Depots, solar parks and substations are watched at night by people who can't be everywhere. Our customers, security firms that buy through installers, want an autonomous security drone: a camera quadcopter that lives in an outdoor dock, flies patrols on call, comes back, recharges and waits, with nobody on site for months.

The dock judges wind and rain itself, shelters the aircraft, and has a stop button that a passer-by can reach. It is bolted to a concrete slab with M8 anchors and stands over the site's junction box, which is 100 × 100 × 48 mm. Two people carry it there, tilting it by up to 30°.

We are a mid-sized equipment maker with machining, sheet metal, welding, painting and assembly. Our suppliers cover plastics and rubber moulding, thermoforming, all usual castings, forgings, extrusions, composites, cut foam, circuit boards and harnesses.

| Need | Target or limit |
|---|---|
| Volume | 4,000 sets a year |
| Cost to make | €4,500 a set |
| Size shut, with gauges and plugs, without cables | 700 × 700 × 700 mm |
| Width open | 1,600 mm |
| Mass of the set | 45 kg |
| Dock's weather rating | IP55, -25 to 45 °C |
| Supply | 230 V, 1,000 W at most |
| Extra payload in flight | 0.2 kg |
| Hover with 15% charge left | 25 min |
| Ready for the next flight | 90 min |
| Landing error that the dock puts right | 60 mm |
| Time to open | 10 s |
| Push on a hand caught as it shuts | 100 N |
| Mains cut | 4 h with link and dock working |
| Camera's view | straight down to 30° above level |

The designer's answer:

**Flight and shelter**

1. **Rotors.** With its payload the aircraft weighs 1.61 kg, or 15.8 N. Each 280 mm rotor hovers on 0.063 N m; the motor is rated at 0.08 and peaks at 0.115 N m, where it lifts 7.2 N. Four give 28.8 N, 1.8 times the weight. The battery holds 7.8 Ah and hovering draws 13 A.

2. **Folding blades.** A blade tip reaches 180 + 140 = 320 mm from the middle, but the lid's liner stands at 270 mm. A dock wide enough for open blades would measure about 730 mm with its plugs, over the limit. Fixed 170 mm rotors would fit across the dock, but hovering power rises as the diameter falls, to about 21 A: 7.8 × 0.85 / 21 is 19 minutes, too short. So the blades fold on shoulder screws, and silicone bumpers in the lids turn them in.

3. **Two half lids.** A single lid hinged at one side would stand 683 mm high when open, 307 mm above the pad's crests and in the landing path. Two halves, tipping outward by 90° about pivots 124 mm above the slab, stand 412 mm high. The wind mast rides on one lid and lies level when the dock opens, out of the approach. The wind must therefore be read before opening.

**Finding the seat without extra motors**

4. **Centring.** Motorised rods would do it, at the price of two more drives. The cost aim rules them out. Across the dock, the trough's 41° slopes bring the aircraft to within about 12 mm. Along it, four blocks in the shutting lids push the motor pods from up to 70 mm off to within 2 mm. With friction near 0.3 that takes 1.61 × 9.81 × 0.3 = 5 N, on nylon feet.

5. **Charging.** Bare contacts would lie in the wet. A coil under the pad works through 7.4 mm of pad, air and hull, and delivers 150 W.

**Moving and carrying the lids**

6. **Drive.** A lid of about 4.5 kg with its centre some 180 mm out needs 4.5 × 9.81 × 0.18 = 8 N m. A 500 N screw actuator has its shortest lever, 60 mm, when the lid is open: 30 N m. The lever peaks at 106 mm about 64° into the swing and is 93 mm when shut. The stroke is 146 mm of the 150 available. The screw locks itself, so wind can't move the lid and no brake is needed.

7. **Hinges.** Die-cast aluminium forks and leaves turn on 6 mm stainless pins in polymer bushes. All 500 N on one pin is 500 / (2 × 28) = 9 MPa in shear. On a lid frozen shut that thrust would overload a hinge leaf, so the controller holds the first 10° of opening to 250 N, or 0.75 A; the lid's own weight asks for less than 8 / 0.093 = 86 N. A galvanised steel spar carries the drive's moment into each plastic lid.

**Skin, water and heat**

8. **Skin over a frame.** About 1.4 m² of 1.5 mm steel skin would weigh 12 kg more than moulded ASA and take the set over its 45 kg limit. It would also screen the antennas in the lids. ASA stands sun, and 4,000 sets a year pay for the tools. Loads go through 2 mm galvanised side frames and a drive beam to a 3 mm aluminium floor. The feet lift the floor by 55 mm, 7 mm above the junction box.

9. **Wet and dry rooms.** Outside air crosses the dock in a drained tunnel, and the aircraft's air runs in a gasketed duct. The boards, supply and switchgear lie outside both.

10. **Climate.** Plain ventilation can't cool below outside air, and the battery shouldn't charge above about 45 °C. Two thermoelectric modules between extruded sinks cool, and a 100 W heater serves the winter. A compressor would add pipework and mass.

**A steady camera**

11. **Gimbal.** Three direct-drive motors of 0.015 N m turn pan, roll and tilt. Each axis passes within 4 mm of its load's centre: 0.15 kg × 9.81 × 0.004 m = 0.006 N m. The arms are bent from 2.5 mm aluminium, and the mount stands on four silicone dampers.

**Wiring and bought units**

- Motors, actuators, fans, supply, batteries, switchgear, coils, cameras, sensors and antennas are bought.
- Lid cables cross on the hinge's axis, where they only bend. Gimbal leads run through 5 mm hollow shafts, with end stops against winding up.
- The stop button cuts the feed of both lid drives. It sits 250 mm above the slab, so a passer-by has to stoop for it; ISO 13850 recommends 0.6 to 1.7 m. A second button on a post, not in the model yet, has to be settled with the buyer before release.

**Making**

- Shells, liners, pad, hull, arms and blades: injection moulded, with draft. The glass-filled nylon arms are two halves, welded by ultrasound.
- Frames, floor, spars, brackets and gimbal arms: laser cut and, except for the flat floor, bent, with clinch nuts where screws need thread.
- Hinges, lugs, blade adapters and camera housing: die-cast A380, with drafted faces; the pin bores and the adapter's holes are finished afterwards.
- Heat sinks: extruded and sawn, so each has one constant section but for drilled holes.
- Flat gaskets: die cut. Plugs and caps: moulded rubber.

**Assembly and service**

- Brackets, floor, supply and computer come first; then fan deck, cooler with boards, batteries, drive frame and switchgear.
- The rear and front shells come down over these, are screwed from below and sealed.
- The lids are built aside, then pinned to hinges and rods. The pad follows.
- The aircraft is built from the hull upward; its battery slides in from behind.
- Breakers sit behind the cabinet door. With the pad's six screws and the strap out, the backup batteries lift straight up.

**Check**

| Target | Verdict |
|---|---|
| 4,000 a year | Not shown: moulds and dies suit 4,000 / 250 = 16 sets a working day, but the hours to assemble a set have to be worked out |
| €4,500 | Not costed; centring by the lids, moulded skins and bought units serve it. Pieces, bought units, tools and labour have to be priced and added up before release |
| 700 mm cube | Met: 570 × 629 × 623 mm |
| Open width 1,600 mm | Met: 1,384 mm with the mast |
| 45 kg | Met: 35.4 kg budgeted; all pieces with anchors and junction box add up to about 39 kg, to be weighed |
| IP55 | Missed: the eye in each rod flap stays open once the rod has left it, and the drive lug then holds the flap's lips apart. A foam ring round the rod's slot, squeezed by the shut lid, would leave a gap below, where the liner's opening for the hinge leaf reaches 9 mm above the slot's lower edge; and the lug's opening leads round the ring through the hollow lid. How to close both has to be worked out, then tested |
| -25 to 45 °C | To be tested; at 45 °C the cabin is estimated at 46 °C under full charge, so the charger lowers its power to keep the battery's gauge below 45 °C |
| 230 V, 1,000 W | Met: (480 + 280) / 0.88 = 864 W |
| 0.2 kg payload | Met for lift; motor heat at full power to be tested |
| Hover 25 min | Met with a new battery: 7.8 × 0.85 / 13 = 31 min. Worn to 80% it gives 24 min, so it must be replaced before it falls to 6.4 Ah |
| Ready in 90 min | To be tested: 98 Wh / 150 W = 39 min before the charge tapers. Where heat slows it, 90 min still need 98 / 1.5 = 65 W on average |
| 60 mm landing error | Along the trough met; across it, sliding to be tested |
| Open in 10 s | Met at the rated speed: 146 / 20 = 7.3 s; in frost to be tested |
| 100 N on a hand | Missed near the hinge: the 12 N m limit alone gives 100 N at 120 mm, and the lid's weight adds to it. Before the limit sets in, 60° into the swing, the drive's 30 N m give 100 N at 300 mm. Pressure-sensitive strips on the lids' edges and mats on the liners all along the hinge side, thin enough for the 5 mm between shut lid and body and the 2.4 mm at the pad's rim, must reverse the drive below 100 N, to be measured over the whole swing. How they bridge the liners' openings for leaf and lug, and share the seam with its seal, has to be worked out |
| 4 h without mains | Met only with cooler and heater off and the batteries warm: 288 Wh / 25 W = 11.5 h. With either at full power it is about 2 h, and less at -25 °C, where about half the charge remains. There the 25 + 2 × 11 + 6 × 1 = 53 W drawn with fans and lamps on would last 144 / 53 = 2.7 h, a miss even with both off. If the buyer lets cooler and heater rest in a mains cut, the controller therefore switches fans and lamps off too, to come down to 25 W, of which the link computer takes 15. Worn batteries keep about 80%: 144 × 0.8 / 25 = 4.6 h, to be tested in the cold |
| View | Met: stops at 135° down and 45° up |
| Carrying at 30° | Met: a strap holds the batteries' 35 N |

The model that follows has neither the closure at the rods' slots nor the pressure-sensitive strips and mats yet, and each holds up its release. So do the costing and two questions to the buyer: may a second stop button stand on a post, and may the aircraft go without heating and cooling in a mains cut?

design.py (build123d, millimetres) builds the pieces and their assembly, and ends with product, the parts list, where each made piece names the folder of its shop programs. Its other words: bodies: what moves as one, the first standing still; joins: how the copies of a body hold; joints: a tree, each at 0 in the pose drawn; loops: pins that close a linkage; cables: drawn only; order: each copy with the way it comes from, and how far; show: about six seconds of the product at work; beside: lies by the product; bends: pressed aside as the other moves; yearly: how many are made in a year; spec: the ratings, loads, sizes and flows of such a product; drives: what moves each axis; tools: tool points with their payload; balances: it walks, flies, swims or balances. Part 1 of 6:

FILE: design.py
import functools
import math
from bisect import bisect
from itertools import accumulate

from build123d import *


SIDES = (1, -1)
CORNERS = ((1, 1), (-1, 1), (-1, -1), (1, -1))
UP, DOWN = (0, 0, 1), (0, 0, -1)
CUT = Mode.SUBTRACT
LEAN = 0.01  # draft of the deep mouldings, mm a mm
PILOT = 0.8  # pilot hole of a thread-forming screw, in screw diameters
CLEAR = {2: 2.4, 2.2: 2.6, 2.5: 2.9, 2.9: 3.4, 3: 3.4, 3.5: 4.5, 4: 4.5, 5: 5.5}
CLINCH = {3: 4.2, 4: 5.4, 5: 6.4}  # holes for clinch nuts
RIVET_D, RIVET_HOLE = 4.8, 4.9


def at(x, y, z, way=UP):
    """A place whose z points along way: the side on which a screw's head lies."""
    return Location(Plane((x, y, z), z_dir=way))


# Dock body: the hatches face -y, the cabinet +y
BODY_X, BODY_Y, BODY_R = 255, 277, 10  # half sizes, corner radius
FOOT_H, BODY_TOP, BODY_WALL = 55, 300, 2.7
BODY_MID = (FOOT_H + BODY_TOP) / 2
RIM_STEP, RIM_TOP, RIM_SEAL = 1, 305.5, 5  # a tongue on the rim runs up inside the pad and squeezes a foam strip by 30%
BODY_SEAM, BODY_LAP, LAP_PLAY = 8, 6, 0.1  # a front and a rear half lap behind the lids
LAP_TAPER = 1  # the lap is a scarf: its mouth has 1.1 of room a side, and it draws the springy side walls flush as it shuts
SKIRT_X, SKIRT_TOP, SKIRT_CORNER = 269, 88, 24
NOTCH_Z, NOTCH_LOW, NOTCH_HIGH = 255, 48, 117  # where the trough crosses the side walls
FRONT = Location(Plane((0, BODY_Y, 0), (-1, 0, 0), (0, 1, 0)))
REAR = Location(Plane((0, -BODY_Y, 0), (1, 0, 0), (0, -1, 0)))
HALVES = [Rot(0, 0, 0), Rot(0, 0, 180)]  # gauge side, camera side
SHELL_SCREWS = [at(s * 258, y, FOOT_H, DOWN) for s in SIDES for y in (-115, 115)]

# Feet and frame
ANCHOR_X, ANCHOR_Y = 228, 240
BRACKET_T, BRACKET_OUT, BRACKET_IN, BRACKET_FLANGE = 3, 38, 90, 28
BRACKETS = [Pos(sx * ANCHOR_X, sy * ANCHOR_Y) * Rot(0, 0, 90 * k) for k, (sx, sy) in enumerate(CORNERS)]
FLOOR_T = 3
FLOOR = FOOT_H + FLOOR_T
JUNCTION, JUNCTION_W = Pos(20, -90), 100
DRAINS, GLAND_D = [at(0, -260, FOOT_H, DOWN), at(-60, 250, FOOT_H, DOWN)], 12  # one for each bay
BRACKET_SCREWS = [at(*p, FLOOR) for u in (-36, 14) for p in ((u, -BRACKET_IN - 18), (-BRACKET_IN - 18, u))]
FRAME_X, FRAME_Y, FRAME_T, FRAME_FLANGE, FRAME_FOOT = 249, 268, 2, 26, 44
FRAME_TOP, FRAME_SADDLE = 296, 250
WALLS = [h * Location(Plane((FRAME_X, 0, 0), (0, 1, 0), (1, 0, 0))) for h in HALVES]  # the frames' outer faces
FRAME_SCREWS = [at(FRAME_X - FRAME_FOOT + 9, s * y, FLOOR + FRAME_T) for s in SIDES for y in (104, 252)]
BRACE_T, BRACE_W, BRACE_WAIST, BRACE_PLAY = 3, 22, 15.5, 0.3  # steel bars behind the front and rear rims; 250 N bend one by 0.6
BRACE_SCREWS = [at(s * (FRAME_X - 14), 238, FRAME_TOP + BRACE_T) for s in SIDES]
BEAD = 2.4  # sealant round the windows of the side walls

# Landing pad
PAD_WALL, DECK_Z, PAD_LIP, PAD_GAP = 3, 312, 2.6, 0.6
PAD_FILLET, PAD_ROUND, PAD_RIM_R = 1.5, 4.5, 4  # inside corners, outside edges, and those of the rim and the gables
TROUGH_Z, TROUGH_Y, CREST_Z, CREST_Y, CREST_X = 272, 44, 376, 162, 148
BANK_LOW, BANK_HIGH = 47, 109  # where the trough's banks begin and end
GABLE_Z, GABLE_HALF, GABLE_Y = 352, 56, 283
WELL_D = 12
PAD_SCREWS = [at(sx * (FRAME_X - 14), sy * 257, FRAME_TOP + BRACE_T + PAD_WALL) for sx, sy in CORNERS] + [at(s * (FRAME_X - 16), 0, FRAME_SADDLE + PAD_WALL) for s in SIDES]
PAD_CAPS = [Pos(p.position.X, p.position.Y, DECK_Z if p.position.Y else TROUGH_Z) for p in PAD_SCREWS]
SUPPLY_X, SUPPLY_D, RETURN_X = 12, 36, -72  # the vents
SEAT_X = 2  # where the shut lids leave the aircraft
RTK_ANTENNA = at(-190, 217, DECK_Z - PAD_WALL, DOWN)  # fixed under a corner of the deck, facing the sky
PAD_SPRUE, SPRUE_DRILL = at(-25, 0, TROUGH_Z - PAD_WALL, DOWN), 6.5

# Cabinet and fittings, on the front or rear face
PANEL_W, PANEL_H, PANEL_T, PANEL_GAP, PANEL_SEAL = 254, 209, 3, 0.6, 3.2
PANEL = FRONT * Pos(-99.5, 181)
PANEL_SCREWS = [Pos(s * 120, y) for s in SIDES for y in (86, -81)]
DOOR_W, DOOR_H, DOOR_UP = 222, 124, 8
GASKET_T, GASKET_FREE = 1.45, 2  # squeezed and free
DOOR = PANEL * Pos(0, DOOR_UP)
DOOR_SCREWS = [Pos(102, s * 53) for s in SIDES]
DOOR_TONGUES = [Pos(-DOOR_W / 2, s * 35) for s in SIDES]  # the door swings on two tongues instead of hinge pins
FASCIA_W, FASCIA_H, FASCIA_X, FASCIA_DEEP, FASCIA_T = 188, 104, -4, 27, 2.8
SOCKETS = [Pos(s * 87, -76) for s in (-1, 1)]  # mains, network
SOCKET_D = 20
TEST_TERMINALS, TERMINAL_D = [Pos(x, 39.5, -FASCIA_DEEP) for x in (-25, -7)], 8
MODULE = 18  # width of one pole of switchgear
MODULE_X = {"surge": -74, "breaker": -45, "mains": -16, "battery": 28, "service": 57, "network": 77}
RAIL = PANEL * Pos(0, -6, -75)  # face of the EN 60715 TH35-7.5 rail
RAIL_SCREWS = [RAIL * Pos(s * 70, 0, -6.5) for s in SIDES]
STAND_Y = RAIL.position.Y - 7.5
STAND_SCREWS = [at(RAIL.position.X + s * 50, STAND_Y - 18, FLOOR + FRAME_T) for s in SIDES]
STOP, STOP_HOLE, GUARD_T = FRONT * Pos(130, 250), 22.3, 2
PLATE, PLATE_W, PLATE_H, PLATE_T = FRONT * Pos(125, 130), 176, 108, 1.2
PLATE_SCREWS = [Pos(sx * (PLATE_W / 2 - 5), sy * (PLATE_H / 2 - 5), PLATE_T) for sx, sy in CORNERS]
HATCH_W, HATCH_CORNER, HATCH_HOLE, HATCH_GAP, HATCH_CORD = 106, 10, (88, 82, 8), 1.6, 2
HATCHES = [REAR * Pos(s * 115, 160) for s in SIDES]
HATCH_SCREW = Pos(0, -47, -1.7)
FILTER, FILTER_W, FILTER_H = Pos(0, 155), 142, 104  # on the frames' outer faces, as the next ones
FILTER_SCREW = Pos(0, 46, 2)
FILTER_LUGS, FILTER_LUG_T, FILTER_LUG_H = [(s * 45, -44.5) for s in SIDES], 2, 2.5  # they stand on the sill
BEZEL_Z, BEZEL_W, BEZEL_H, BEZEL_T, SLOT_W, SLOT_H = 223, 54, 108, 4, 46, 84
BEZEL_SCREWS = [Pos(sx * 17, sy * 48, BEZEL_T) for sx, sy in CORNERS]
FLAP_W, FLAP_H, FLAP_T = 50, 89, 1.5  # slit rubber behind the bezel
SIDE_LAMP = Pos(0, 222, BODY_X - FRAME_X)
GROMMET_Y, GROMMET_Z, GROMMET_HOLE = -178, 124, 20
LID_CABLES, FAN_LEAD, EARTH_LEAD = ((6, -3), (5, 3.5)), 2.5, 5  # diameters, and places in the grommet

# Lids: drawn open, about their hinge; x runs toward the roof, z toward the seam
HINGE_X, HINGE_Z, HINGE_Y, LID_SWING = 274, 124, 226, 90
LIDS = [h * Pos(HINGE_X, 0, HINGE_Z) for h in HALVES]
LID_WALL, LID_ROOF, LID_END, LID_FLOOR, LID_SEAM = 3, 337, 291.5, -11, HINGE_X - 1
LID_EDGE = [(-22, 20), (-20.5, 52), (146, 52), (226, 105), (232, LID_SEAM)]  # the end walls' free edge
LID_HEEL, LID_EDGE_R, LID_TOE_R, ROOF_HOLE = (3, -15), 16, 5, 4.8
LINER_WALL, LINER_ROOF, LINER_END, LINER_FLOOR = 2.5, 316, 270, 14
LINER_STEP, SHELF_X, SHELF_Z, SEAM_LIP, LIP_END = 192, 250, 85, 14, 242
LINER_EDGE = [(7, -20), (4, 15), (-19, 23), (-16, 70)]  # the free edge beside the hinges
LINER_FILLET, LINER_ROUND, LIP_FILLET = 1.5, 3.5, 1  # inside corners, outside edges, and the roots of the seam's lip and the screws' wells
CHEEK_T, CHEEK_X, CHEEK_ROOM = 2.5, 171, 3
CHEEK_OUTLINE = [(CHEEK_X, 70), (CHEEK_X, 209), (230, LID_SEAM - 1), (290, LID_SEAM - 1), (290, 120), (240, 70)]
CHEEKS = {s: Pos(0, s * (LID_END - LID_WALL - 0.1 - LEAN * LID_SEAM)) * Rot(90 - s * math.degrees(LEAN), 0, 0) for s in SIDES}
CHEEK_DEEP = LID_END - LID_WALL - 0.1 - LINER_END  # from a cheek's outer face to the liner's inner one
BUMPER_HOLES, CHEEK_HOLES, BUMPER_T = [(234, 248), (206, 224)], [(275, 246), (208, 140)], 4
TALL_BUMPER = [(193, 216), (214, 216), (252, 256), (252, LID_SEAM + 13), (234, LID_SEAM + 13), (193, 240)]
SHORT_BUMPER = [(193, 216), (214, 216), (252, 250), (252, LID_SEAM - 14), (224, LID_SEAM - 14), (193, 226)]
ROOF_SCREWS = [at(LINER_ROOF - LEAN * (LID_SEAM - z), y, z, (-1, 0, 0)) for y in (-210, -116, 116, 210) for z in (190, 246)]
SPAR_Z, SPAR_T, SPAR_FLANGE = 2, 2, 11  # two channels carry the drive's moment from the hinges to the roof
SPAR_X, SPAR_Y = (12, 276), (90, 256)
SPAR_TOP = SPAR_Z + SPAR_T
SPAR_SCREWS = [at(x, y, SPAR_TOP) for x in (24, 120, 266) for y in (-196, -104, 104, 196)]
LINER_SCREWS = [at(x, s * 140, SPAR_TOP + LINER_WALL) for x in (36, 112) for s in SIDES]
LAMP_X, LAMP_Y, LAMP_Z, LAMP_L, LAMP_W = 223, 275, 3, 50, 16
LAMPS = [Pos(LAMP_X, s * LAMP_Y, LAMP_Z) * h for s, h in zip(SIDES, HALVES)]
GAUGE_SEAT, GAUGE_Z = 340, 72
MAST, RAIN = [Pos(GAUGE_SEAT, y, GAUGE_Z) * Rot(0, 90, 0) for y in (0, -160)]
MAST_D, MAST_H, MAST_WALL, MAST_FLANGE, FLANGE_T = 42, 98, 2.5, 70, 3.5
MAST_SCREWS = [Rot(0, 0, 45 + 90 * k) * Pos(28, 0, FLANGE_T) for k in range(4)]
MAST_EYES = [at(-MAST_D / 2 + 0.5, 0, z, (-1, 0, 0)) for z in (72, 46)]  # camera, light
SENSOR_SCREWS = [at(0, s * 11, MAST_H - MAST_WALL, DOWN) for s in SIDES]
HUB_Z, HUB_D, HUB_H, SPINDLE_D, SPINDLE_IN = 113, 13, 32, 4, 14
CUP_D, CUP_DEEP, CUP_R, CUP_Z, STEM_D, STEM_END = 40, 24, 36, 26, 5, 2.2
CUPS = [Rot(0, 0, 120 * k) * Pos(CUP_R, 0, CUP_Z) * Rot(90, 0, 0) for k in range(3)]
HUB_SCREW = at(-SPINDLE_D / 2 - 4, 0, 7, (-1, 0, 0))
RAIN_D, RAIN_DISC = 140, 100
MAST_SEAL, RAIN_SEAL = (38, 5), (80, 2.65)  # O-rings: bore and cord
RAIN_SCREWS = [Rot(0, 0, 30 + 60 * k) * Pos(63, 0, FLANGE_T) for k in range(6)]
GAUGES = ((MAST, MAST_FLANGE, MAST_SCREWS, 20, MAST_SEAL), (RAIN, RAIN_D - 4, RAIN_SCREWS, 64, RAIN_SEAL))  # place, seat, screws, opening, seal
# The shutting lids push the aircraft along the trough by its motor pods: from 70 off to within 2 of its seat, with 5 N
PUSHER_L, PUSHER_W, PUSHER_H = 68, 110, 21
ANTENNAS = [Pos(279, s * 211, SHELF_Z) for s in SIDES]  # one under each centring block
ANTENNA_SCREWS = [Pos(18, s * 33, LINER_WALL) for s in SIDES]
FLUE_SEAL, FLUE_SEAL_T = Location(Plane((119, 0, 0), (0, 1, 0), (1, 0, 0))), 6  # keeps the cooler's exhaust out of the cabin
FLUE_OUTLINE = [(s * y, z) for s in SIDES for y, z in [(64.3, SPAR_TOP + LINER_WALL), (71.8, LINER_FLOOR), (200, LINER_FLOOR), (200, HINGE_X - BODY_X + 2)][::s]]
DONGLE, INNER_CAMERA = [Location(Plane((LINER_ROOF - LEAN * (LID_SEAM - z), 0, z), (0, -1, 0), (-1, 0, LEAN))) for z in (130, 232)]
DONGLE_W, DONGLE_H, DONGLE_DEEP, DONGLE_WALL = 56, 78, 36, 2
DONGLE_SCREWS = [Pos(sx * 34, sy * 29, 2.5) for sx, sy in CORNERS]
CAMERA_SCREWS = [at(s * 10, 0, -LINER_WALL, DOWN) for s in SIDES]

# Hinges and lid drives
PIN_D, PIN_PLAY, PIN_GRIP, BUSH_D = 6, 0.05, 37, 8
KNUCKLE_W, KNUCKLE_R, FORK_GAP, EAR_T, BLOCK_T, LEAF_T = 22, 7, 24.6, 5.5, 4.5, 4
BLOCK_W, BLOCK_H, BLOCK_UP = 54, 58, 11
HINGES = [lid * Pos(0, s * HINGE_Y) for lid in LIDS for s in SIDES]
BLOCK = Location(Plane((FRAME_X - HINGE_X, 0, 0), (0, 1, 0), (1, 0, 0)))  # a block's seat, seen from its pin
BLOCK_SCREWS = [Pos(x, y, BLOCK_T) for x, y in ((-17, 30), (17, 30), (0, -12))]
LEAF_SCREWS = [Pos(x, 0, SPAR_TOP + LEAF_T) for x in (28, 52)]
LEAF_PEGS, PEG_D = [Pos(x, 0, SPAR_TOP) for x in (18, 40)], 4  # they place a leaf on the spar
ROD_Y, LUG_X, LUG_Z = -231, 104, 21
LUGS = [lid * Pos(LUG_X, s * ROD_Y, SPAR_TOP) for lid, s in zip(LIDS, SIDES)]
LUG_SCREWS = [Pos(s * 17, 0, LEAF_T) for s in SIDES]
YOKE_X, YOKE_Z, YOKE_GAP, YOKE_T = 22, 298, 40, 3  # the actuators' fixed pins
YOKE_GRIP = YOKE_GAP + 2 * YOKE_T + FRAME_T + 0.6
BEAM_Y = ROD_Y + YOKE_GAP / 2 + YOKE_T  # the drive beam's rear face
YOKE_RIVETS = [at(x, BEAM_Y - YOKE_T, z, (0, -1, 0)) for x, z in ((-26, 276), (26, 276), (0, 252))]
BEAM_RIVETS = [at(s * FRAME_X, BEAM_Y + 17, z, (s, 0, 0)) for s in SIDES for z in (218, 274)]
ROD_RUN, ROD_DROP = HINGE_X + LUG_X - YOKE_X, YOKE_Z - HINGE_Z - LUG_Z
ROD_OPEN = math.hypot(ROD_RUN, ROD_DROP)
ROD_SHUT = math.hypot(HINGE_X - LUG_Z - YOKE_X, YOKE_Z - HINGE_Z - LUG_X)
ROD_D, ROD_L, TUBE_L = 20, 200, 220
ACTUATORS = [Pos(0, ROD_Y) * h * Pos(YOKE_X, 0, YOKE_Z) * Rot(0, math.degrees(math.atan2(ROD_DROP, ROD_RUN)), 0) for h in HALVES]

TUNNEL_Y, TUNNEL_TOP, DUCT_T = 76, 208, 1.5
DUCT_GROMMET = at(17, TUNNEL_Y, 145, (0, 1, 0))
TUNNEL_SCREWS = [at(x, s * (TUNNEL_Y + 11), FLOOR + DUCT_T) for x in (-200, 200) for s in SIDES]
COOLER_X, PELTIER_W, PELTIER_T, COOLER_GASKET, COOLER_FOAM = -30, 40, 4, (117, 51), 6
SINK_Z = TUNNEL_TOP - DUCT_T
PELTIERS = [Pos(COOLER_X + s * 22, 0, SINK_Z) for s in SIDES]  # thermal paste on both faces
HOT_SINK = dict(length=150, base=8, fins=14, pitch=10, fin=2.4, height=34)
COLD_SINK = dict(length=140, base=6, fins=11, pitch=6, fin=1.6, height=15, lanes=(1, 5, 9))
HOT_SCREWS = [at(COOLER_X + sx * 60, sy * 60, TUNNEL_TOP) for sx, sy in CORNERS]
COLD_SCREWS = [at(COOLER_X + s * 52, 0, SINK_Z + PELTIER_T + COLD_SINK["base"]) for s in SIDES]
# The cabin's air runs in a shut duct from vent to vent, 28 m3/h at 240 Pa. Rain and dew leave it by two drains into the air tunnel, 30 l/h
HOOD_L, HOOD_W, HOOD_H, HOOD_R, HOOD_WALL, HOOD_FOOT = 154, 70, 26, 5, 2, 3.5
HOOD_GASKET = (-3.5, 1.5)  # inside and outside the hood's outline
HOOD_DRAINS, HOOD_DRAIN_D = [Pos(COOLER_X + s * 68, 0, TUNNEL_TOP) for s in SIDES], 6
FAN_WELL, FAN_WELL_R, VENT_GASKET_T, VENT_GASKET_FREE = 66, 6, 2.8, 4
HOOD_SCREWS = [at(COOLER_X + sx * 40, sy * 40, TUNNEL_TOP + HOOD_FOOT) for sx, sy in CORNERS]
FAN_DECK_Z, FAN_T, INNER_FAN_T = 160, 25, 25
FAN_DECK_SCREWS = [at(COOLER_X - 96, s * 45, FLOOR + FRAME_T) for s in SIDES] + [at(COOLER_X + 96, s * 45, TUNNEL_TOP) for s in SIDES]
OUTER_FAN, INNER_FAN = at(COOLER_X, 0, FAN_DECK_Z - FRAME_T, DOWN), at(RETURN_X, 0, TUNNEL_TOP + HOOD_H)
OUTER_FAN_SCREWS = [OUTER_FAN * Pos(sx * 52.5, sy * 52.5, FAN_T) for sx, sy in CORNERS]
HEATER_T = 6
INNER_FAN_SCREWS = [INNER_FAN * Pos(s * 25, s * 25, INNER_FAN_T + HEATER_T) for s in SIDES]
BATTERY_L, BATTERY_W, BATTERY_H, BATTERY_Y = 151, 98, 95, -144  # with the pad off they lift straight out between beam and tunnel
BATTERIES = [Pos(s * BATTERY_L / 2, BATTERY_Y, FLOOR) * Rot(0, 0, 90 * s) for s in SIDES]
BATTERY_FUSE = Pos(41, BATTERY_Y - 33, FLOOR + BATTERY_H)
STRAP_X, STRAP_Y, STRAP_W = BATTERY_L + 19, BRACKET_IN + 18 - ANCHOR_Y, 24
STRAP_NOTCH, STRAP_NOTCH_R = (90, 8), 6  # length and depth: it keeps the strap off the 24 V terminals
STRAP_SCREWS = [at(s * STRAP_X, STRAP_Y, FLOOR + FRAME_T) for s in SIDES]
SUPPLY, SUPPLY_L, SUPPLY_W, SUPPLY_H = Pos(-50, 163, FLOOR), 100, 130, 125
SUPPLY_SCREWS = [at(sx * 35, sy * 50, -FLOOR_T, DOWN) for sx, sy in CORNERS]
PCB_T, PCB_R, STANDOFF_H, DOCK_PCB_HOLE = 1.6, 3, 8, 3.2
CONTROL_BOARD, CHARGER_BOARD = [Location(Plane((x, TUNNEL_Y - DUCT_T + STANDOFF_H, 140), (-1, 0, 0), (0, 1, 0))) for x in (120, -170)]
CONTROL_SIZE, CHARGER_SIZE = (170, 100), (90, 70)
CONTROL_HOLES, CHARGER_HOLES = [[(sx * (w / 2 - 6), sy * (h / 2 - 6)) for sx, sy in CORNERS] for w, h in (CONTROL_SIZE, CHARGER_SIZE)]
CONTROL_HOLES += [(0, s * (CONTROL_SIZE[1] / 2 - 6)) for s in SIDES]
CONTROL_PLUGS = {"supply": (76, 0), "cooler": (64, 40), "heater": (44, 40), "inner fan": (26, 40), "outer fan": (10, 40), "gauge actuator": (-26, 40), "camera actuator": (-52, 40),
                 "stop": (-76, 20), "camera lid": (50, -40), "link": (30, -40), "charger": (14, -40), "service": (-18, -40), "water": (-34, -40), "gauge lid": (-68, -40), "side light": (-76, -10),
                 "air": (76, -20)}
CHARGER_PLUGS = {"supply": (-38, 8), "coil": (24, 29), "control": (-31, -29), "thermistor": (39, -14)}
LINK, LINK_L, LINK_W, LINK_H = Pos(-160, 195, FLOOR), 60, 100, 70
LINK_SCREWS = [at(0, s * 36, -FLOOR_T, DOWN) for s in SIDES]
WATER_SENSOR = Pos(40, 240, FLOOR)
BOARD_SCREWS = [board * Pos(x, y, PCB_T) for board, holes in ((CONTROL_BOARD, CONTROL_HOLES), (CHARGER_BOARD, CHARGER_HOLES)) for x, y in holes]

# Aircraft: nose toward +x, origin under its feet, amid the rotors
HOVER_X, HOVER_Z, HOVER_PITCH = -13, 1316, 3
AIRCRAFT = Pos(HOVER_X, 0, HOVER_Z) * Rot(0, -HOVER_PITCH, 0)
SKIN, SEAM_Z, BACK_Z, BELLY_Z, BELLY_Y, CHIN_X = 1.4, 70, 91, 3, 39.5, 84
FUSELAGE = [(x, -w, w, low, high, (3, 4), SEAM_Z) for x, w, low, high in (
    (-78, 41, 48, 85), (-62, 44, 44, 89), (-40, 45, 41, BACK_Z), (10, 45, 41, BACK_Z), (55, 45, 41, BACK_Z), (85, 44, 43, 89), (112, 42, 53, 87), (138, 40, 62, 84))]
SHOULDER = [(x, -w, w, low, high, 2.6, 0) for x, w, low, high in ((-38, 26, -25, 16), (-24, 22, -20, 14), (-11, 19, -14, 11), (0, 17, -8, 8))]
MOTOR_X, MOTOR_Y, MOTOR_Z, POD_MID, POD_R = 145.5, 180, 131, 52, 19
ARM_L, ARM_SWEEP = {"front": 146, "rear": 152}, {"front": 60, "rear": 124}
ARM_ENDS = ["front", "rear", "rear", "front"]
MOTORS = [Pos(sx * MOTOR_X, sy * MOTOR_Y, MOTOR_Z) * Rot(0, 0, sy * ARM_SWEEP[end]) for (sx, sy), end in zip(CORNERS, ARM_ENDS)]
ARMS = [motor * Pos(-ARM_L[end], 0, SEAM_Z - MOTOR_Z) for motor, end in zip(MOTORS, ARM_ENDS)]
ARM_ROWS = {  # along the arm, half width, height of the seam, depth below it, height above it
    "front": ((0, 17, 0, 8, 8), (27, 16, 12, 7, 6), (71, 15, 30, 6, 6), (114, 14, 47, 7, 6), (130, 16, POD_MID, 8, 7), (146, POD_R, POD_MID, 8, 8), (166, POD_R, POD_MID, 8, 8)),
    "rear": ((0, 17, 0, 8, 8), (24, 18, 10, 13, 10), (76, 17, 31, 13, 10), (120, 16, 48, 13, 9), (136, 17, POD_MID, 11, 8), (152, POD_R, POD_MID, 9, 8), (177, POD_R, POD_MID, 8, 8))}
# Two screws clamp an arm's tongue in the shoulder's mouth, and its tail bears on the chassis wall: 59 and 51 N at full thrust
TONGUE_L, TONGUE_W, TONGUE_TAIL, TONGUE_LOW, TONGUE_HIGH = 31, 21, 8, -5, 0
ROOT_SCREWS, TONGUE_SCREW = [at(-5, s * 6.5, TONGUE_LOW - 2, DOWN) for s in SIDES], at(-27, 0, TONGUE_HIGH)
ARM_RISE, ARM_RIB, ARM_DOWEL, ARM_NOTCH = 0.4, 1, 2, (7.6, 4)  # slope of the seam, and what lies inside an arm
ARM_SEATS = {end: Location(Plane((rows[2][0], ARM_RIB / 2, rows[2][2]), (1, 0, ARM_RISE), (-ARM_RISE * LEAN, 1, LEAN))) * Pos(0, 1) for end, rows in ARM_ROWS.items()}  # for an antenna or the compass
MOTOR_D, MOTOR_H, MOTOR_SEAT = 31.5, 14, 3.5
MOTOR_SCREWS, DRIVER_HOLE = [Rot(0, 0, 60 + 120 * k) * at(8, 0, -MOTOR_SEAT, DOWN) for k in range(3)], 5.4  # driven through holes under the pod
ARM_LAMP = at(9, 0, -16.5, DOWN)
ADAPTER_T, BLADE_PIVOT, ROOT_R, ROOT_T, ROOT_PLAY, BLADE_FOLD = 4, 9.5, 6, 2.6, 0.2, 72
PROP_D, PROP_PITCH, BLADE_THREAD = 280, 124, ADAPTER_T - 0.5
BLADE_ROWS = ((3, 9, 0, 2.2), (9, 10, 0.1, 2.2), (17, 14, 0.4, 2.2), (28, 23, 0.8, 2.2), (42, 27, 1, 2.1), (62, 25, 1, 1.9), (85, 21, 1, 1.7), (108, 16, 1, 1.5), (123, 12, 1, 1.3), (PROP_D / 2 - BLADE_PIVOT, 6, 1, 1.1))  # from the pivot, chord, share of the pitch angle, thickness
ROTOR_ANGLE = 26
ROTOR_HANDS = (-1, 1, -1, 1)  # 1 turns anticlockwise, seen from above
ROTORS = [Pos(m.position) * Pos(0, 0, MOTOR_H) * Rot(0, 0, ROTOR_ANGLE) for m in MOTORS]
ADAPTER_SCREWS = [Pos(0, s * 6, ADAPTER_T - 1.6) for s in SIDES]
BLADES = [h * Pos(BLADE_PIVOT, 0, ADAPTER_T) for h in HALVES]
DOME_X, DOME_D, DOME_TOP = -35, 49, 114
BAY = [(80, 19), (82, 47), (131, 66), (160, 67), (160, 18)]  # the gimbal's bay, seen from the side
BAY_BACK, BAY_FRONT, BAY_Y, BAY_ROOF, BAY_WALL, BAY_HOLE = 70.5, 136.2, 37.4, 71.2, 1.3, 24  # the liner that shuts it off from the inside
NOSE_SCREWS = [at(90, s * 30, BAY_ROOF - BAY_WALL - 0.3, DOWN) for s in SIDES]
BELLY_DRAINS = [at(x, y, BELLY_Z, DOWN) for x, y in ((-22, 22), (38, -26))]
PACK_W, PACK_LOW, PACK_HIGH, PACK_NOSE, PACK_TAIL = 56, 16, 58.6, 53, -82
PACK_SOCKET_X, PACK_SOCKET = 49, (6, 16)
PACK_BLADES = {-6: 2, -2: 0.8, 2: 0.8, 6: 2}  # y and tail diameter of plus, the gauge's clock and data, and minus
LATCH_X, LATCH_Z = -55, 36
DECK_LOW, DECK_T, DECK_FRONT, CHASSIS_FOOT, CHASSIS_WALL = 60.5, 1.5, 64, 14, 1.3
CHASSIS_SCREWS = [at(x, s * 34, CHASSIS_FOOT + DECK_T) for x in (-22, 40) for s in SIDES]
STACK, SPACER_H = Pos(4, 0, SEAM_Z + TONGUE_LOW), 8  # the two boards
MOTOR_BOARD_SIZE, FLIGHT_BOARD_SIZE = (90, 58), (82, 52)
STACK_FLOOR = DECK_LOW - 0.8  # the screws' holes are blind toward the battery
STACK_HOLES, AIR_PCB_HOLE, TAIL_PLAY = [(sx * 37, sy * 19) for sx, sy in CORNERS], 2.7, 0.2
MOTOR_BOARD_X = (MOTOR_BOARD_SIZE[0] - FLIGHT_BOARD_SIZE[0]) / 2  # it reaches forward over the battery's connector
MOTOR_BOARD, MOTOR_HOLES = STACK * Pos(MOTOR_BOARD_X, 0), [(x - MOTOR_BOARD_X, y) for x, y in STACK_HOLES]
FLIGHT_BOARD = STACK * Pos(0, 0, PCB_T + SPACER_H)
PHASE_PADS = [(sx * 16.5 - MOTOR_BOARD_X, sy * 26) for sx, sy in CORNERS]
BRIDGE_PITCH, RECEIVER_PITCH, WIRE_HOLE = 9.6, 4.8, 1.45
MOTOR_PLUGS = {"battery": (PACK_SOCKET_X - MOTOR_BOARD.position.X, 0), "receiver": (41, -12), "flight": (-40, 0)}
FLIGHT_PLUGS = {"motors": (-36, 0), "pan": (36, 10), "roll": (36, 0), "tilt": (36, -10), "antenna": (-27.5, -16.5), "fan": (-29, 21), "lamps": (-13, 21), "vision": (20, 21), "compass": (-21, 21)}
COOLING_FAN = at(-54, 0, DECK_LOW + DECK_T + 12.5, (1, 0, 0))
EYE_D = 8
SIDE_EYES = [at(x, s * (BELLY_Y + 0.25), 21, (0, s, 0)) for x in (-38, 22) for s in SIDES]
BELLY_EYES = [at(-53, s * 16, BELLY_Z, DOWN) for s in SIDES]
TOP_EYES = [at(-4, s * 27, BACK_Z) for s in SIDES]
NOSE_EYES = [at(139, s * 28, SEAM_Z + 6.5, (1, 0, 0)) for s in SIDES]
BEACON, BELLY_LIGHT = at(-66, 0, BACK_Z - 2), at(-30, 0, BELLY_Z, DOWN)
BELLY_SINK = at(61, 0, BELLY_Z + SKIN + 1.5, DOWN)
FEET = [Pos(x, s * 28, BELLY_Z) for x in (-46, 64) for s in SIDES]  # hard skids, which slide on the pad
SKID_L, SKID_W = 24, 9
RECEIVER = Pos(SUPPLY_X - SEAT_X, 0, BELLY_Z + SKIN)
BAY_LID = Pos(30, 0, BACK_Z + 0.3)
BAY_LID_SCREWS = [Pos(sx * 26, sy * 13, 1) for sx, sy in CORNERS]
PORT_COVERS = [Pos(76, 0, BACK_Z - 0.4) * Rot(0, 0, 90), Location(Plane((-22, BELLY_Y + 0.4, 38), (1, 0, 0), (0, 1, 0)))]

# Gimbal: pan above roll, tilt beside the camera
PAN_X, CAMERA_X, CAMERA_Y, CAMERA_Z = 116, 124, 2.5, 30  # each axis passes within 4 of the centre of mass of what it turns
CAMERA_L, CAMERA_W, CAMERA_H, CAMERA_WALL = 39, 52, 37, 1.3
GIMBAL_D, GIMBAL_H, GIMBAL_T, GIMBAL_BORE, GIMBAL_PLATE_Z = 20, 10, 2.5, 5, 78
# In each motor a pin runs in a half-round groove, so that the leads can't wind up: it ends the tilt both ways, and roll and pan at +45
LIMIT_R, LIMIT_PIN, LIMIT_TOP, LIMIT_PLAY, TILT_RANGE = 8.4, 1.2, 6.3, 0.2, (-135, 45)
ROLL_BEND = 20  # the roll arm's sweep keeps it ahead of the chin at every pan angle
PAN_MOTOR = Pos(PAN_X, 0, GIMBAL_PLATE_Z) * Rot(180, 0, 0)
ROLL_MOTOR = Pos(81, 0, CAMERA_Z) * Rot(0, 90, 0)
TILT_MOTOR = Pos(CAMERA_X, CAMERA_Y - CAMERA_W / 2 - GIMBAL_H, CAMERA_Z) * Rot(-90, 0, 0)
STATOR_SCREWS = [at(0, s * 6, -GIMBAL_T, DOWN) for s in SIDES]
BELL_SCREWS = [at(0, s * 6, GIMBAL_H + GIMBAL_T) for s in SIDES]
LEAD_HOLE = 5.5  # for the bushes round the gimbal's leads
DAMPERS = [Pos(PAN_X + sx * 11, sy * 18, BAY_ROOF) for sx, sy in CORNERS]  # the plate stands on them above the bay's roof, and can't fall through it


# ---------------------------------------------------------------- features that many pieces share

def peg(d, z0, z1, draft=0.0, mode=Mode.ADD):
    """A round boss or hole at the current places: d across at z0, narrowing toward z1 by draft degrees."""
    way = Plane((0, 0, z0), z_dir=(0, 0, math.copysign(1, z1 - z0)))
    tip = d / 2 - abs(z1 - z0) * math.tan(math.radians(draft))
    add(Solid.make_cone(d / 2, tip, abs(z1 - z0), way) if draft else Solid.make_cylinder(d / 2, abs(z1 - z0), way), mode=mode)


def slab(w, h, z0, z1, r=0.0, draft=0.0, mode=Mode.ADD):
    """A pad or pocket with corners r at the current places: w by h at z0, narrowing toward z1 by draft degrees."""
    with BuildPart() as block:
        with BuildSketch(Plane.XY.offset(z0)):
            RectangleRounded(w, h, r) if r else Rectangle(w, h)
        extrude(amount=abs(z1 - z0), taper=draft)
    add(block.part if z1 > z0 else block.part.mirror(Plane.XY.offset(z0)), mode=mode)


def prism(plane, points, start, end, r=0.0, draft=0.0):
    """An outline with corners r, drawn out along the plane's normal from start to end."""
    with BuildPart() as block:
        with BuildSketch(plane.offset(start)) as outline:
            clockwise = sum(a[0] * b[1] - a[1] * b[0] for a, b in zip(points, [*points[1:], points[0]])) < 0
            Polygon(*(points[::-1] if clockwise else points), align=None)
            if r:
                fillet(outline.vertices(), r)
        extrude(amount=end - start, taper=draft)
    return block.part


def facets(planes, r=0.0, wall=0.0):
    """The convex body behind planes (a point, the outward normal), its edges rounded by r; with wall, the room inside it."""
    core = Solid.make_box(1600, 1600, 1600, Plane((-800, -800, -800)))
    for point, normal in planes:
        core = core.split(Plane(point, z_dir=normal).offset(-wall), Keep.BOTTOM)
    return core.fillet(r - wall, core.edges()) if r else core


def pair(point, normal, axis):
    """A facet and its mirror image along axis 0 (x) or 1 (y)."""
    return [tuple(tuple(s * v if k == axis else v for k, v in enumerate(p)) for p in (point, normal)) for s in SIDES]


def creases(body, inside=True, least=20):
    """The edges at which a body's faces meet in an inside corner, or else in an outside one, of more than least degrees."""
    sides, found = {}, ShapeList()
    for face in body.faces():
        for edge in face.edges():
            sides.setdefault(edge, []).append(face.normal_at(edge @ 0.5))
    for edge, (first, *other) in sides.items():  # an edge runs anticlockwise round its first face
        if other and first.get_angle(other[0]) > least and (first.cross(other[0]).dot(edge % 0.5) < 0) == inside:
            found.append(edge)
    return found


def level(edges, z):
    """Those of the edges that lie at height z."""
    return [e for e in edges if all(abs((e @ t).Z - z) < 1e-3 for t in (0, 0.4, 1))]


def strip(plane, points, t, start, end, inner=None):
    """Sheet t thick, bent with an inner radius (t if none is given) along a middle line, from start to end along the plane's normal."""
    with BuildPart() as sheet:
        with BuildSketch(plane.offset(start)) as profile:
            path = [Vector(*p) for p in points]
            ways = [(b - a).normalized() for a, b in zip(path, path[1:])]
            lefts = [Vector(-w.Y, w.X) * (t / 2) for w in ways]
            shifts = [lefts[0], *(a + b for a, b in zip(lefts, lefts[1:])), lefts[-1]]
            Polygon(*[p - s for p, s in zip(path, shifts)], *[p + s for p, s in zip(path, shifts)][::-1], align=None)
            for corner, a, b in zip(path[1:], ways, ways[1:]):
                for side, radius in ((1, inner or t), (-1, (inner or t) + t)):
                    fillet(profile.vertices().sort_by_distance(corner + (b - a) * (side * t / 2))[0], radius)
        extrude(amount=end - start)
    return sheet.part


def holes(places, d, deep, above=0.0, draft=0.0):
    """A hole under each screw place."""
    with Locations(*places):
        peg(d, above, -deep, draft, CUT)


def each(frames, places):
    """Every place in every frame."""
    return [frame * place for frame in frames for place in places]


def section(x, y0, y1, z0, z1, n, mid, slope, side, rake):
    """The half outline across x above (side 1) or below mid; n is 2 for an ellipse and more for a fuller one."""
    y, half = (y0 + y1) / 2, (y1 - y0) / 2
    high, power = (z1 - mid, n[0]) if side > 0 else (z0 - mid, n[1])
    lean = min(slope * abs(high), 0.6 * half)
    turns = [k * math.pi / 400 for k in range(401)]
    rise = [abs(math.sin(t)) ** (2 / power) if 0 < k < 400 else 0 for k, t in enumerate(turns)]
    fine = [(x - rake * abs(high) * r, y + (half - lean * r) * math.copysign(abs(math.cos(t)) ** (2 / power), math.cos(t)), mid + high * r) for t, r in zip(turns, rise)]
    run = [0, *accumulate(math.dist(a, b) for a, b in zip(fine, fine[1:]))]
    spots = [(bisect(run, s := run[-1] * k / 12) - 1, s) for k in range(1, 12)]
    points = [fine[0], *([a + (b - a) * (s - run[i]) / (run[i + 1] - run[i]) for a, b in zip(fine[i], fine[i + 1])] for i, s in spots), fine[-1]]
    ways = [Vector(-way * rake * abs(high), -lean, way * high).normalized() * (run[-1] / 12) for way in SIDES]
    return Wire([Edge.make_spline([Vector(*p) for p in points], ways, parameters=list(range(13)), scale=False), Edge.make_line((x, y0, mid), (x, y1, mid))])


def rounded(row, depth, how):
    """Rows that close an end over depth: as a "barrel" about z, or "flat" with an edge of that radius."""
    x, y0, y1, z0, z1, n, mid = row
    out = []
    for f in (0.12, 0.2, 0.3, 0.4, 0.5, 0.6, 0.7, 0.8, 0.87, 0.93, 0.97, 0.99, 1):
        fy, fz = (f, 1 - (1 - f) ** 4) if how == "barrel" else (1, 1)
        edge = abs(depth) * (1 - f) * (how == "flat")
        out.append((x + depth * (1 - math.sqrt(1 - f * f)), y0 * fy + edge, y1 * fy - edge, mid + (z0 - mid) * fz + edge, mid + (z1 - mid) * fz - edge, n, mid))
    return out


def even(rows, count):
    """So many rows at even steps, on curves through the given ones that never overshoot them."""
    flat = [(*r[:5], *(r[5] if isinstance(r[5], tuple) else (r[5], r[5])), r[6]) for r in rows]
    steps = [math.hypot(b[0] - a[0], max(abs(v - u) for u, v in zip(a[1:5], b[1:5]))) for a, b in zip(flat, flat[1:])]
    rates = [[(v - u) / h for u, v in zip(a, b)] for a, b, h in zip(flat, flat[1:], steps)]
    slopes = [rates[0], *([2 * p * q / (p + q) if p * q > 0 else 0 for p, q in zip(a, b)] for a, b in zip(rates, rates[1:])), rates[-1]]
    out = []
    for i in range(count):
        s, k = i * sum(steps) / (count - 1), 0
        while k < len(steps) - 1 and s > steps[k]:
            s, k = s - steps[k], k + 1
        t, h = s / steps[k], steps[k]
        r = [(1 + 2 * t) * (1 - t) ** 2 * a + t * (1 - t) ** 2 * h * p + t * t * (3 - 2 * t) * b + t * t * (t - 1) * h * q for a, b, p, q in zip(flat[k], flat[k + 1], slopes[k], slopes[k + 1])]
        out.append((*r[:5], (r[5], r[6]), r[7]))
    return out


def laid(rows, wall=0.0, start=None, end=None, past=1.0, count=36):
    """The rows of a skin, or with wall those of the room inside it, which runs past an open end."""
    if wall:
        near = [(rows[max(k - 1, 0)], rows[min(k + 1, len(rows) - 1)]) for k in range(len(rows))]
        rows = [(r[0], *(r[i] + wall * math.hypot(1, (b[i] - a[i]) / (b[0] - a[0])) * (1 if i % 2 else -1) for i in range(1, 5)), *r[5:]) for r, (a, b) in zip(rows, near)]
    for way, how in ((1, start), (-1, end)):
        first, rest = (rows[0], rows[1:]) if way > 0 else (rows[-1], rows[-2::-1])
        first = (first[0] + way * (wall if how else -past * bool(wall)), *first[1:])
        rows = ((rounded(first, way * max(how[0] - wall, 1), how[1]) if how else [first]) + rest)[::way]
    return even(rows, count)


def half_body(rows, side, wall=0.0, rake=0.0, **ends):
    """A smooth half body along x through rows (x, y0, y1, z0, z1, n, mid), with draft from mid (rake at its ends); with wall, the room inside it."""
    first, last = rows[0][0], rows[-1][0]
    rows = [(*r[:6], r[6] - side * wall / 2) for r in laid(rows, wall, **ends)]
    return Solid.make_loft([section(*r, math.tan(math.radians(2)), side, rake * (2 * r[0] - first - last) / (last - first)) for r in rows])


# ---------------------------------------------------------------- dock: body and pad

def skirt(wall=0.0):
    """The plinth that stands out under the shut lids."""
    planes = [((0, 0, FOOT_H - 2 * wall), DOWN), *pair((SKIRT_X, 0, FOOT_H), (1, 0, 2 * LEAN), 0), *pair((SKIRT_X, 0, SKIRT_TOP), (0.7, 0, 1), 0), *pair((0, BODY_Y - 0.8, FOOT_H), (0, 1, 2 * LEAN), 1)]
    return facets(planes + [((sx * SKIRT_X, sy * (BODY_Y - SKIRT_CORNER + 3), FOOT_H), (sx, sy, 2 * LEAN)) for sx, sy in CORNERS], wall=wall)


def above_notch(top, bottom, low, high):
    """All that lies above a level line with a notch across the side walls."""
    edge = [(s * y, h) for s, run in ((-1, 1), (1, -1)) for y, h in [(400, top), (high, top), (low, bottom)][::run]]
    return prism(Plane.YZ, edge + [(400, 500), (-400, 500)], -400, 400)


def rim_line(z=0.0):
    """All that lies above the body's rim."""
    return above_notch(BODY_TOP + z, NOTCH_Z + z, NOTCH_LOW, NOTCH_HIGH)


def tongue_line(z=0.0):
    """All that lies above the rim's tongue, which keeps an even distance from the pad."""
    down = DECK_Z - RIM_TOP - z
    shift = down * math.tan(math.atan2(DECK_Z - TROUGH_Z, BANK_HIGH - BANK_LOW) / 2)
    return above_notch(DECK_Z - down, TROUGH_Z - down, BANK_LOW + shift, BANK_HIGH + shift)


def frame_ring(w, h, r, inner, outer, z0, z1, draft=0.0):
    """A ring that follows a rounded rectangle, from inner to outer outside it."""
    with BuildPart() as ring:
        slab(w + 2 * outer, h + 2 * outer, z0, z1, r + outer, draft)
        slab(w + 2 * inner, h + 2 * inner, z1, z0, r + inner, draft, CUT)
    return ring.part


def hatch_outline(grow=0.0):
    half, corner = HATCH_W / 2 + grow, HATCH_W / 2 - HATCH_CORNER + grow / 2
    return [(half, corner), (corner, half), (-corner, half), (-half, corner), (-half, -corner), (-corner, -half), (corner, -half), (half, -corner)]


@functools.cache
def body_room():
    """The inside of the body shell, with draft from half height, less the ledges behind the panel and the hatches."""
    with BuildPart() as room:
        for z in (FOOT_H - 1, RIM_TOP + 1):
            slab(2 * (BODY_X - BODY_WALL), 2 * (BODY_Y - BODY_WALL), z, BODY_MID, BODY_R - BODY_WALL, 0.53)
        add(skirt(BODY_WALL))
        fillet([e for e in creases(room.part, inside=False) if FOOT_H < e.center().Z < BODY_MID and abs(e.center().X) > BODY_X], BODY_WALL / 2)
        for place, w, h, corner in [(PANEL, PANEL_W, PANEL_H, 7), *((p, HATCH_W, HATCH_W, HATCH_CORNER + 1.5) for p in HATCHES)]:
            x, y, z = place.position
            out = math.copysign(1, y)
            planes = [((x, y, z), (0, out, 0)), *(((x, y, z + s * (h / 2 + 3)), (0, 0, s)) for s in SIDES)]
            planes += [((x, y - out * 7, BODY_MID), (0, -out, s * LEAN)) for s in SIDES]
            planes += [((x + sx * (w / 2 + 3.5), y, BODY_MID), (sx, 0, sz * LEAN)) for sx, sz in CORNERS]
            planes += [((x + sx * (w / 2 + 3 - corner), y, z + sz * (h / 2 + 3)), (sx, 0, sz)) for sx, sz in CORNERS]
            add(facets(planes), mode=CUT)
    return room.part

@functools.cache
def body_shell():
    with BuildPart() as shell:
        slab(2 * BODY_X, 2 * BODY_Y, FOOT_H, RIM_TOP, BODY_R)
        add(skirt())
        fillet(creases(shell.part).filter_by(Axis.Y), BODY_WALL / 2)
        add(body_room(), mode=CUT)
        add(tongue_line(), mode=CUT)
        with BuildPart(mode=CUT):
            add(frame_ring(2 * BODY_X, 2 * BODY_Y, BODY_R, -RIM_STEP, 2, NOTCH_Z - 1, RIM_TOP))
            add(rim_line(), mode=Mode.INTERSECT)
        with BuildPart():  # bosses in the plinth
            with Locations(*SHELL_SCREWS):
                peg(9.6, FOOT_H - SKIRT_TOP - 12, -FLOOR_T, 0.6)
            add(skirt(BODY_WALL / 2), mode=Mode.INTERSECT)
        holes(SHELL_SCREWS, PILOT * 4.8, 36, -FLOOR_T, 0.55)
        with Locations(PANEL):  # the cabinet's rebate and opening
            slab(PANEL_W + 2 * PANEL_GAP, PANEL_H + 2 * PANEL_GAP, 0, -PANEL_T, 10.6, mode=CUT)
            slab(DOOR_W - 6, PANEL_H - 18, 0, -9, 6, 1, CUT)
            add(frame_ring(PANEL_W, PANEL_H, 10, -PANEL_SEAL - 0.2, PANEL_GAP, -PANEL_T - GASKET_T, -PANEL_T), mode=CUT)
        with Locations(DOOR):
            slab(DOOR_W + 11, DOOR_H + 12, 0, -9, 6, 1, CUT)
        holes(each([PANEL], PANEL_SCREWS), 5, 9)
        with Locations(*HATCHES):
            add(prism(Plane.XY, hatch_outline(0.8), -PANEL_T, 1, 6), mode=CUT)
            with Locations((0, 3)):
                slab(*HATCH_HOLE[:2], 0, -9, HATCH_HOLE[2], 1, CUT)
        holes(each(HATCHES, [HATCH_SCREW]), 4, 8)
        holes([STOP], STOP_HOLE, 5)
        holes(each([PLATE], PLATE_SCREWS), PILOT * 2.2, 6)
        for wall, s in zip(WALLS, SIDES):  # windows for filter, rod and hinges
            for x, y, w, h, r in [(0, FILTER.position.Y, FILTER_W, FILTER_H, 12), (s * ROD_Y, BEZEL_Z, BEZEL_W, BEZEL_H, 5), *((k * HINGE_Y, HINGE_Z + BLOCK_UP, BLOCK_W, BLOCK_H, 3) for k in SIDES)]:
                with Locations(wall * Pos(x, y)):
                    slab(w + 2, h + 2, 6.5, 0, r + 1, 1, CUT)
            holes([wall * Pos(s * GROMMET_Y, GROMMET_Z, 7)], GROMMET_HOLE, 7)
            with Locations(wall * Pos(0, 78)):  # recess in the plinth
                slab(110, 8, 21, 18.7, 3, 1, CUT)
        holes([WALLS[0] * SIDE_LAMP], EYE_D + 0.1, 5)
    return shell.part


def behind_seam(play=0.0):
    root = BODY_X - RIM_STEP - 0.5 - LAP_PLAY + play
    edge = [(400, -400), (400, BODY_SEAM + play), (root, BODY_SEAM + play), (root - LAP_TAPER, BODY_SEAM + BODY_LAP + play)]
    return prism(Plane.XY, edge + [(-x, y) for x, y in edge[::-1]], 0, 400)


def body_half(mode, play=0.0):
    with BuildPart() as half:
        add(body_shell())
        add(behind_seam(play), mode=mode)
    return half.part


def make_rear_shell():
    return body_half(Mode.INTERSECT)


def make_front_shell():
    return body_half(CUT, LAP_PLAY)


@functools.cache
def pad_form(wall=0.0):
    """The pad as a solid: a deck with a trough, and on each side a sloping wing, the hump behind it and a gable under the lids' seam."""
    x, y, under = BODY_X + PAD_LIP, BODY_Y + PAD_LIP, ((0, 0, 200), DOWN)
    slope = (0, TROUGH_Z - CREST_Z, CREST_Y - TROUGH_Y)
    deck = [under, ((0, 0, DECK_Z), UP), *pair((x, 0, BODY_TOP), (1, 0, 0.012), 0), *pair((0, y, BODY_TOP), (0, 1, 0.03), 1)]
    deck += [((sx * x, sy * (y - 5), BODY_TOP), (sx, sy, 0.04)) for sx, sy in CORNERS]
    trough = [((0, 0, TROUGH_Z), DOWN), *pair((0, BANK_LOW, TROUGH_Z), (0, DECK_Z - TROUGH_Z, BANK_LOW - BANK_HIGH), 1)]
    wing = [((0, TROUGH_Y, TROUGH_Z), slope), ((0, 20, 0), (0, -1, 0)), ((0, CREST_Y + 16, CREST_Z), (0, 1, 0.25)), *pair((CREST_X, 176, CREST_Z), (0.77, 0.64, 0.25), 0)]
    crest = [(248, 200), (208, 333), (CREST_X + 18, CREST_Z)]
    hump = [((0, 0, 280), DOWN), ((0, TROUGH_Y + 8, TROUGH_Z), slope), ((0, 175, CREST_Z - 2), (0, 0.2, 1)), ((0, 264, DECK_Z), (0, 1, 0.3)),
            *pair((90, 260, DECK_Z), (0.77, 0.64, 0.8), 0), *pair((200, 0, DECK_Z), (1, 0, 0.6), 0)]
    with BuildPart() as slope_wall:
        with BuildSketch(Plane.XZ) as outline:
            Polygon(*crest, *[(-u, z) for u, z in crest[::-1]], align=None)
            fillet(outline.vertices().sort_by(Axis.Y)[2:], 55)
            if wall:
                offset(amount=-wall)
        extrude(amount=-BODY_Y)
        add(facets(wing, wall=wall), mode=Mode.INTERSECT)
        fillet(creases(slope_wall.part, inside=False), PAD_ROUND - wall)
    with BuildPart() as ridge:
        add(facets(hump, wall=wall))
        for s in SIDES:  # scoops beside the hump
            sides = [((s * (125 - 48 * math.cos(a)), 222 - 48 * math.sin(a), 330), (-s * math.cos(a), -math.sin(a), -0.45)) for a in map(math.radians, (-15, 20))]
            add(facets([((0, 0, 330), DOWN), *sides], wall=-wall), mode=CUT)
        fillet(creases(ridge.part), PAD_ROUND + wall)
        fillet([e for e in creases(ridge.part, inside=False) if (end := e.bounding_box().max).Y > 200 and end.Z > BODY_TOP], PAD_ROUND - wall)
        add(slope_wall.part)
        fillet(creases(ridge.part), PAD_FILLET + wall)
    with BuildPart() as form:
        add(facets(deck, wall=wall))
        add(facets(trough, wall=-wall), mode=CUT)
        fillet(creases(form.part), PAD_FILLET + wall)
        fillet(creases(form.part, inside=False), PAD_RIM_R - wall)
        gables = [facets([hump[0], ((0, near, BODY_TOP), (0, -1, 0.02)), ((0, far, BODY_TOP), (0, 1, 0.02)), *pair((0, 0, top), (GABLE_Z - BODY_TOP, 0, GABLE_HALF), 0)], PAD_RIM_R, wall)
                  for near, far, top in ((225, GABLE_Y - 3, GABLE_Z - 13), (GABLE_Y - 11, GABLE_Y, GABLE_Z))]
        for bodies in ([ridge.part], gables):
            for body in bodies:
                with Locations(*HALVES):
                    add(body)
            if not wall:
                fillet(creases(form.part), PAD_FILLET)
    return form.part


def make_landing_pad():
    with BuildPart() as pad:
        add(pad_form())
        add(pad_form(PAD_WALL), mode=CUT)
        add(rim_line(PAD_GAP), mode=Mode.INTERSECT)
        with Locations(*HALVES):  # a web across each gable carries the seal
            y, z = BODY_Y - RIM_STEP, DECK_Z - PAD_WALL
            add(facets([((0, 0, z), DOWN), ((0, y, z), (0, 1, -LEAN)), ((0, y - 1.8, z), (0, -1, -LEAN)), *pair((0, 0, GABLE_Z - 2), (GABLE_Z - BODY_TOP, 0, GABLE_HALF), 0)]))
        for screw, cap in zip(PAD_SCREWS, PAD_CAPS):  # screw wells
            deep = screw.position.Z - cap.position.Z
            with Locations(cap):
                peg(WELL_D + 5, -1, deep - PAD_WALL, 1)
                peg(WELL_D, 0, deep, 1, CUT)
        fillet([e for e in creases(pad.part) if e.is_closed], PAD_FILLET / 2)
        holes(PAD_SCREWS, 6, PAD_WALL)
        holes([PAD_SPRUE], SPRUE_DRILL, 0.2)
        with Locations((RETURN_X, 0, TROUGH_Z)):
            with GridLocations(9, 14, 6, 4):
                slab(6, 11, 0, -PAD_WALL, 1, mode=CUT)
        with BuildSketch(Plane((SUPPLY_X, 0, TROUGH_Z))):
            Circle(SUPPLY_D / 2)
            with GridLocations(8.5, 0, 3, 1):
                Rectangle(1.6, SUPPLY_D + 2, mode=CUT)
        extrude(amount=-PAD_WALL, mode=CUT)
    return pad.part


def make_pad_seal():
    with BuildPart() as seal:
        add(frame_ring(2 * BODY_X, 2 * BODY_Y, BODY_R, 0.2 - RIM_STEP - RIM_SEAL, 0.2 - RIM_STEP, NOTCH_Z, DECK_Z))
        add(tongue_line(), mode=Mode.INTERSECT)
        add(tongue_line(RIM_SEAL), mode=CUT)
    return seal.part


def wall_bead(place, w, h, r):
    """Sealant between a side frame and the shell, gunned in through a window of the shell."""
    with BuildPart() as bead:
        add(frame_ring(w, h, r, 0.2, BEAD, 0, BODY_X - FRAME_X))
        add(place.inverse() * body_room(), mode=Mode.INTERSECT)
    return bead.part


def make_pad_cap():
    with BuildPart() as cap:
        slab(22, 20, 0, 1.5, 3, 10)
        peg(WELL_D + 0.5, 0, -6, 1)
        peg(WELL_D - 4, -6, 0, 2, CUT)
    return cap.part


def make_hatch():
    with BuildPart() as hatch:
        add(prism(Plane.XY, hatch_outline(), -PANEL_T, 0, 6))
        with Locations((0, 3)):  # a lip carries its seal
            add(frame_ring(*HATCH_HOLE, -HATCH_GAP - 1.8, -HATCH_GAP, -PANEL_T, -8, 1))
        add(prism(Plane.XY, [(-13, -54), (13, -54), (5, -41), (-5, -41)], HATCH_SCREW.position.Z, 1), mode=CUT)
        holes([HATCH_SCREW], CLEAR[3], 2)
    return hatch.part


def tongue_window():
    with BuildPart() as window:
        slab(13, 25, -PANEL_T - GASKET_T - 3, -PANEL_T, draft=3)
    return window.part


def make_tongue_plug():
    """Shuts the window behind a tongue of the door."""
    with BuildPart() as plug:
        add(tongue_window())
        with Locations((2.2, 0)):
            slab(14, 21, -PANEL_T, -PANEL_T - 2.6, draft=3, mode=CUT)
    return plug.part


def make_panel_gasket():
    return frame_ring(PANEL_W, PANEL_H, 10, -PANEL_SEAL, 0, 0, GASKET_FREE)
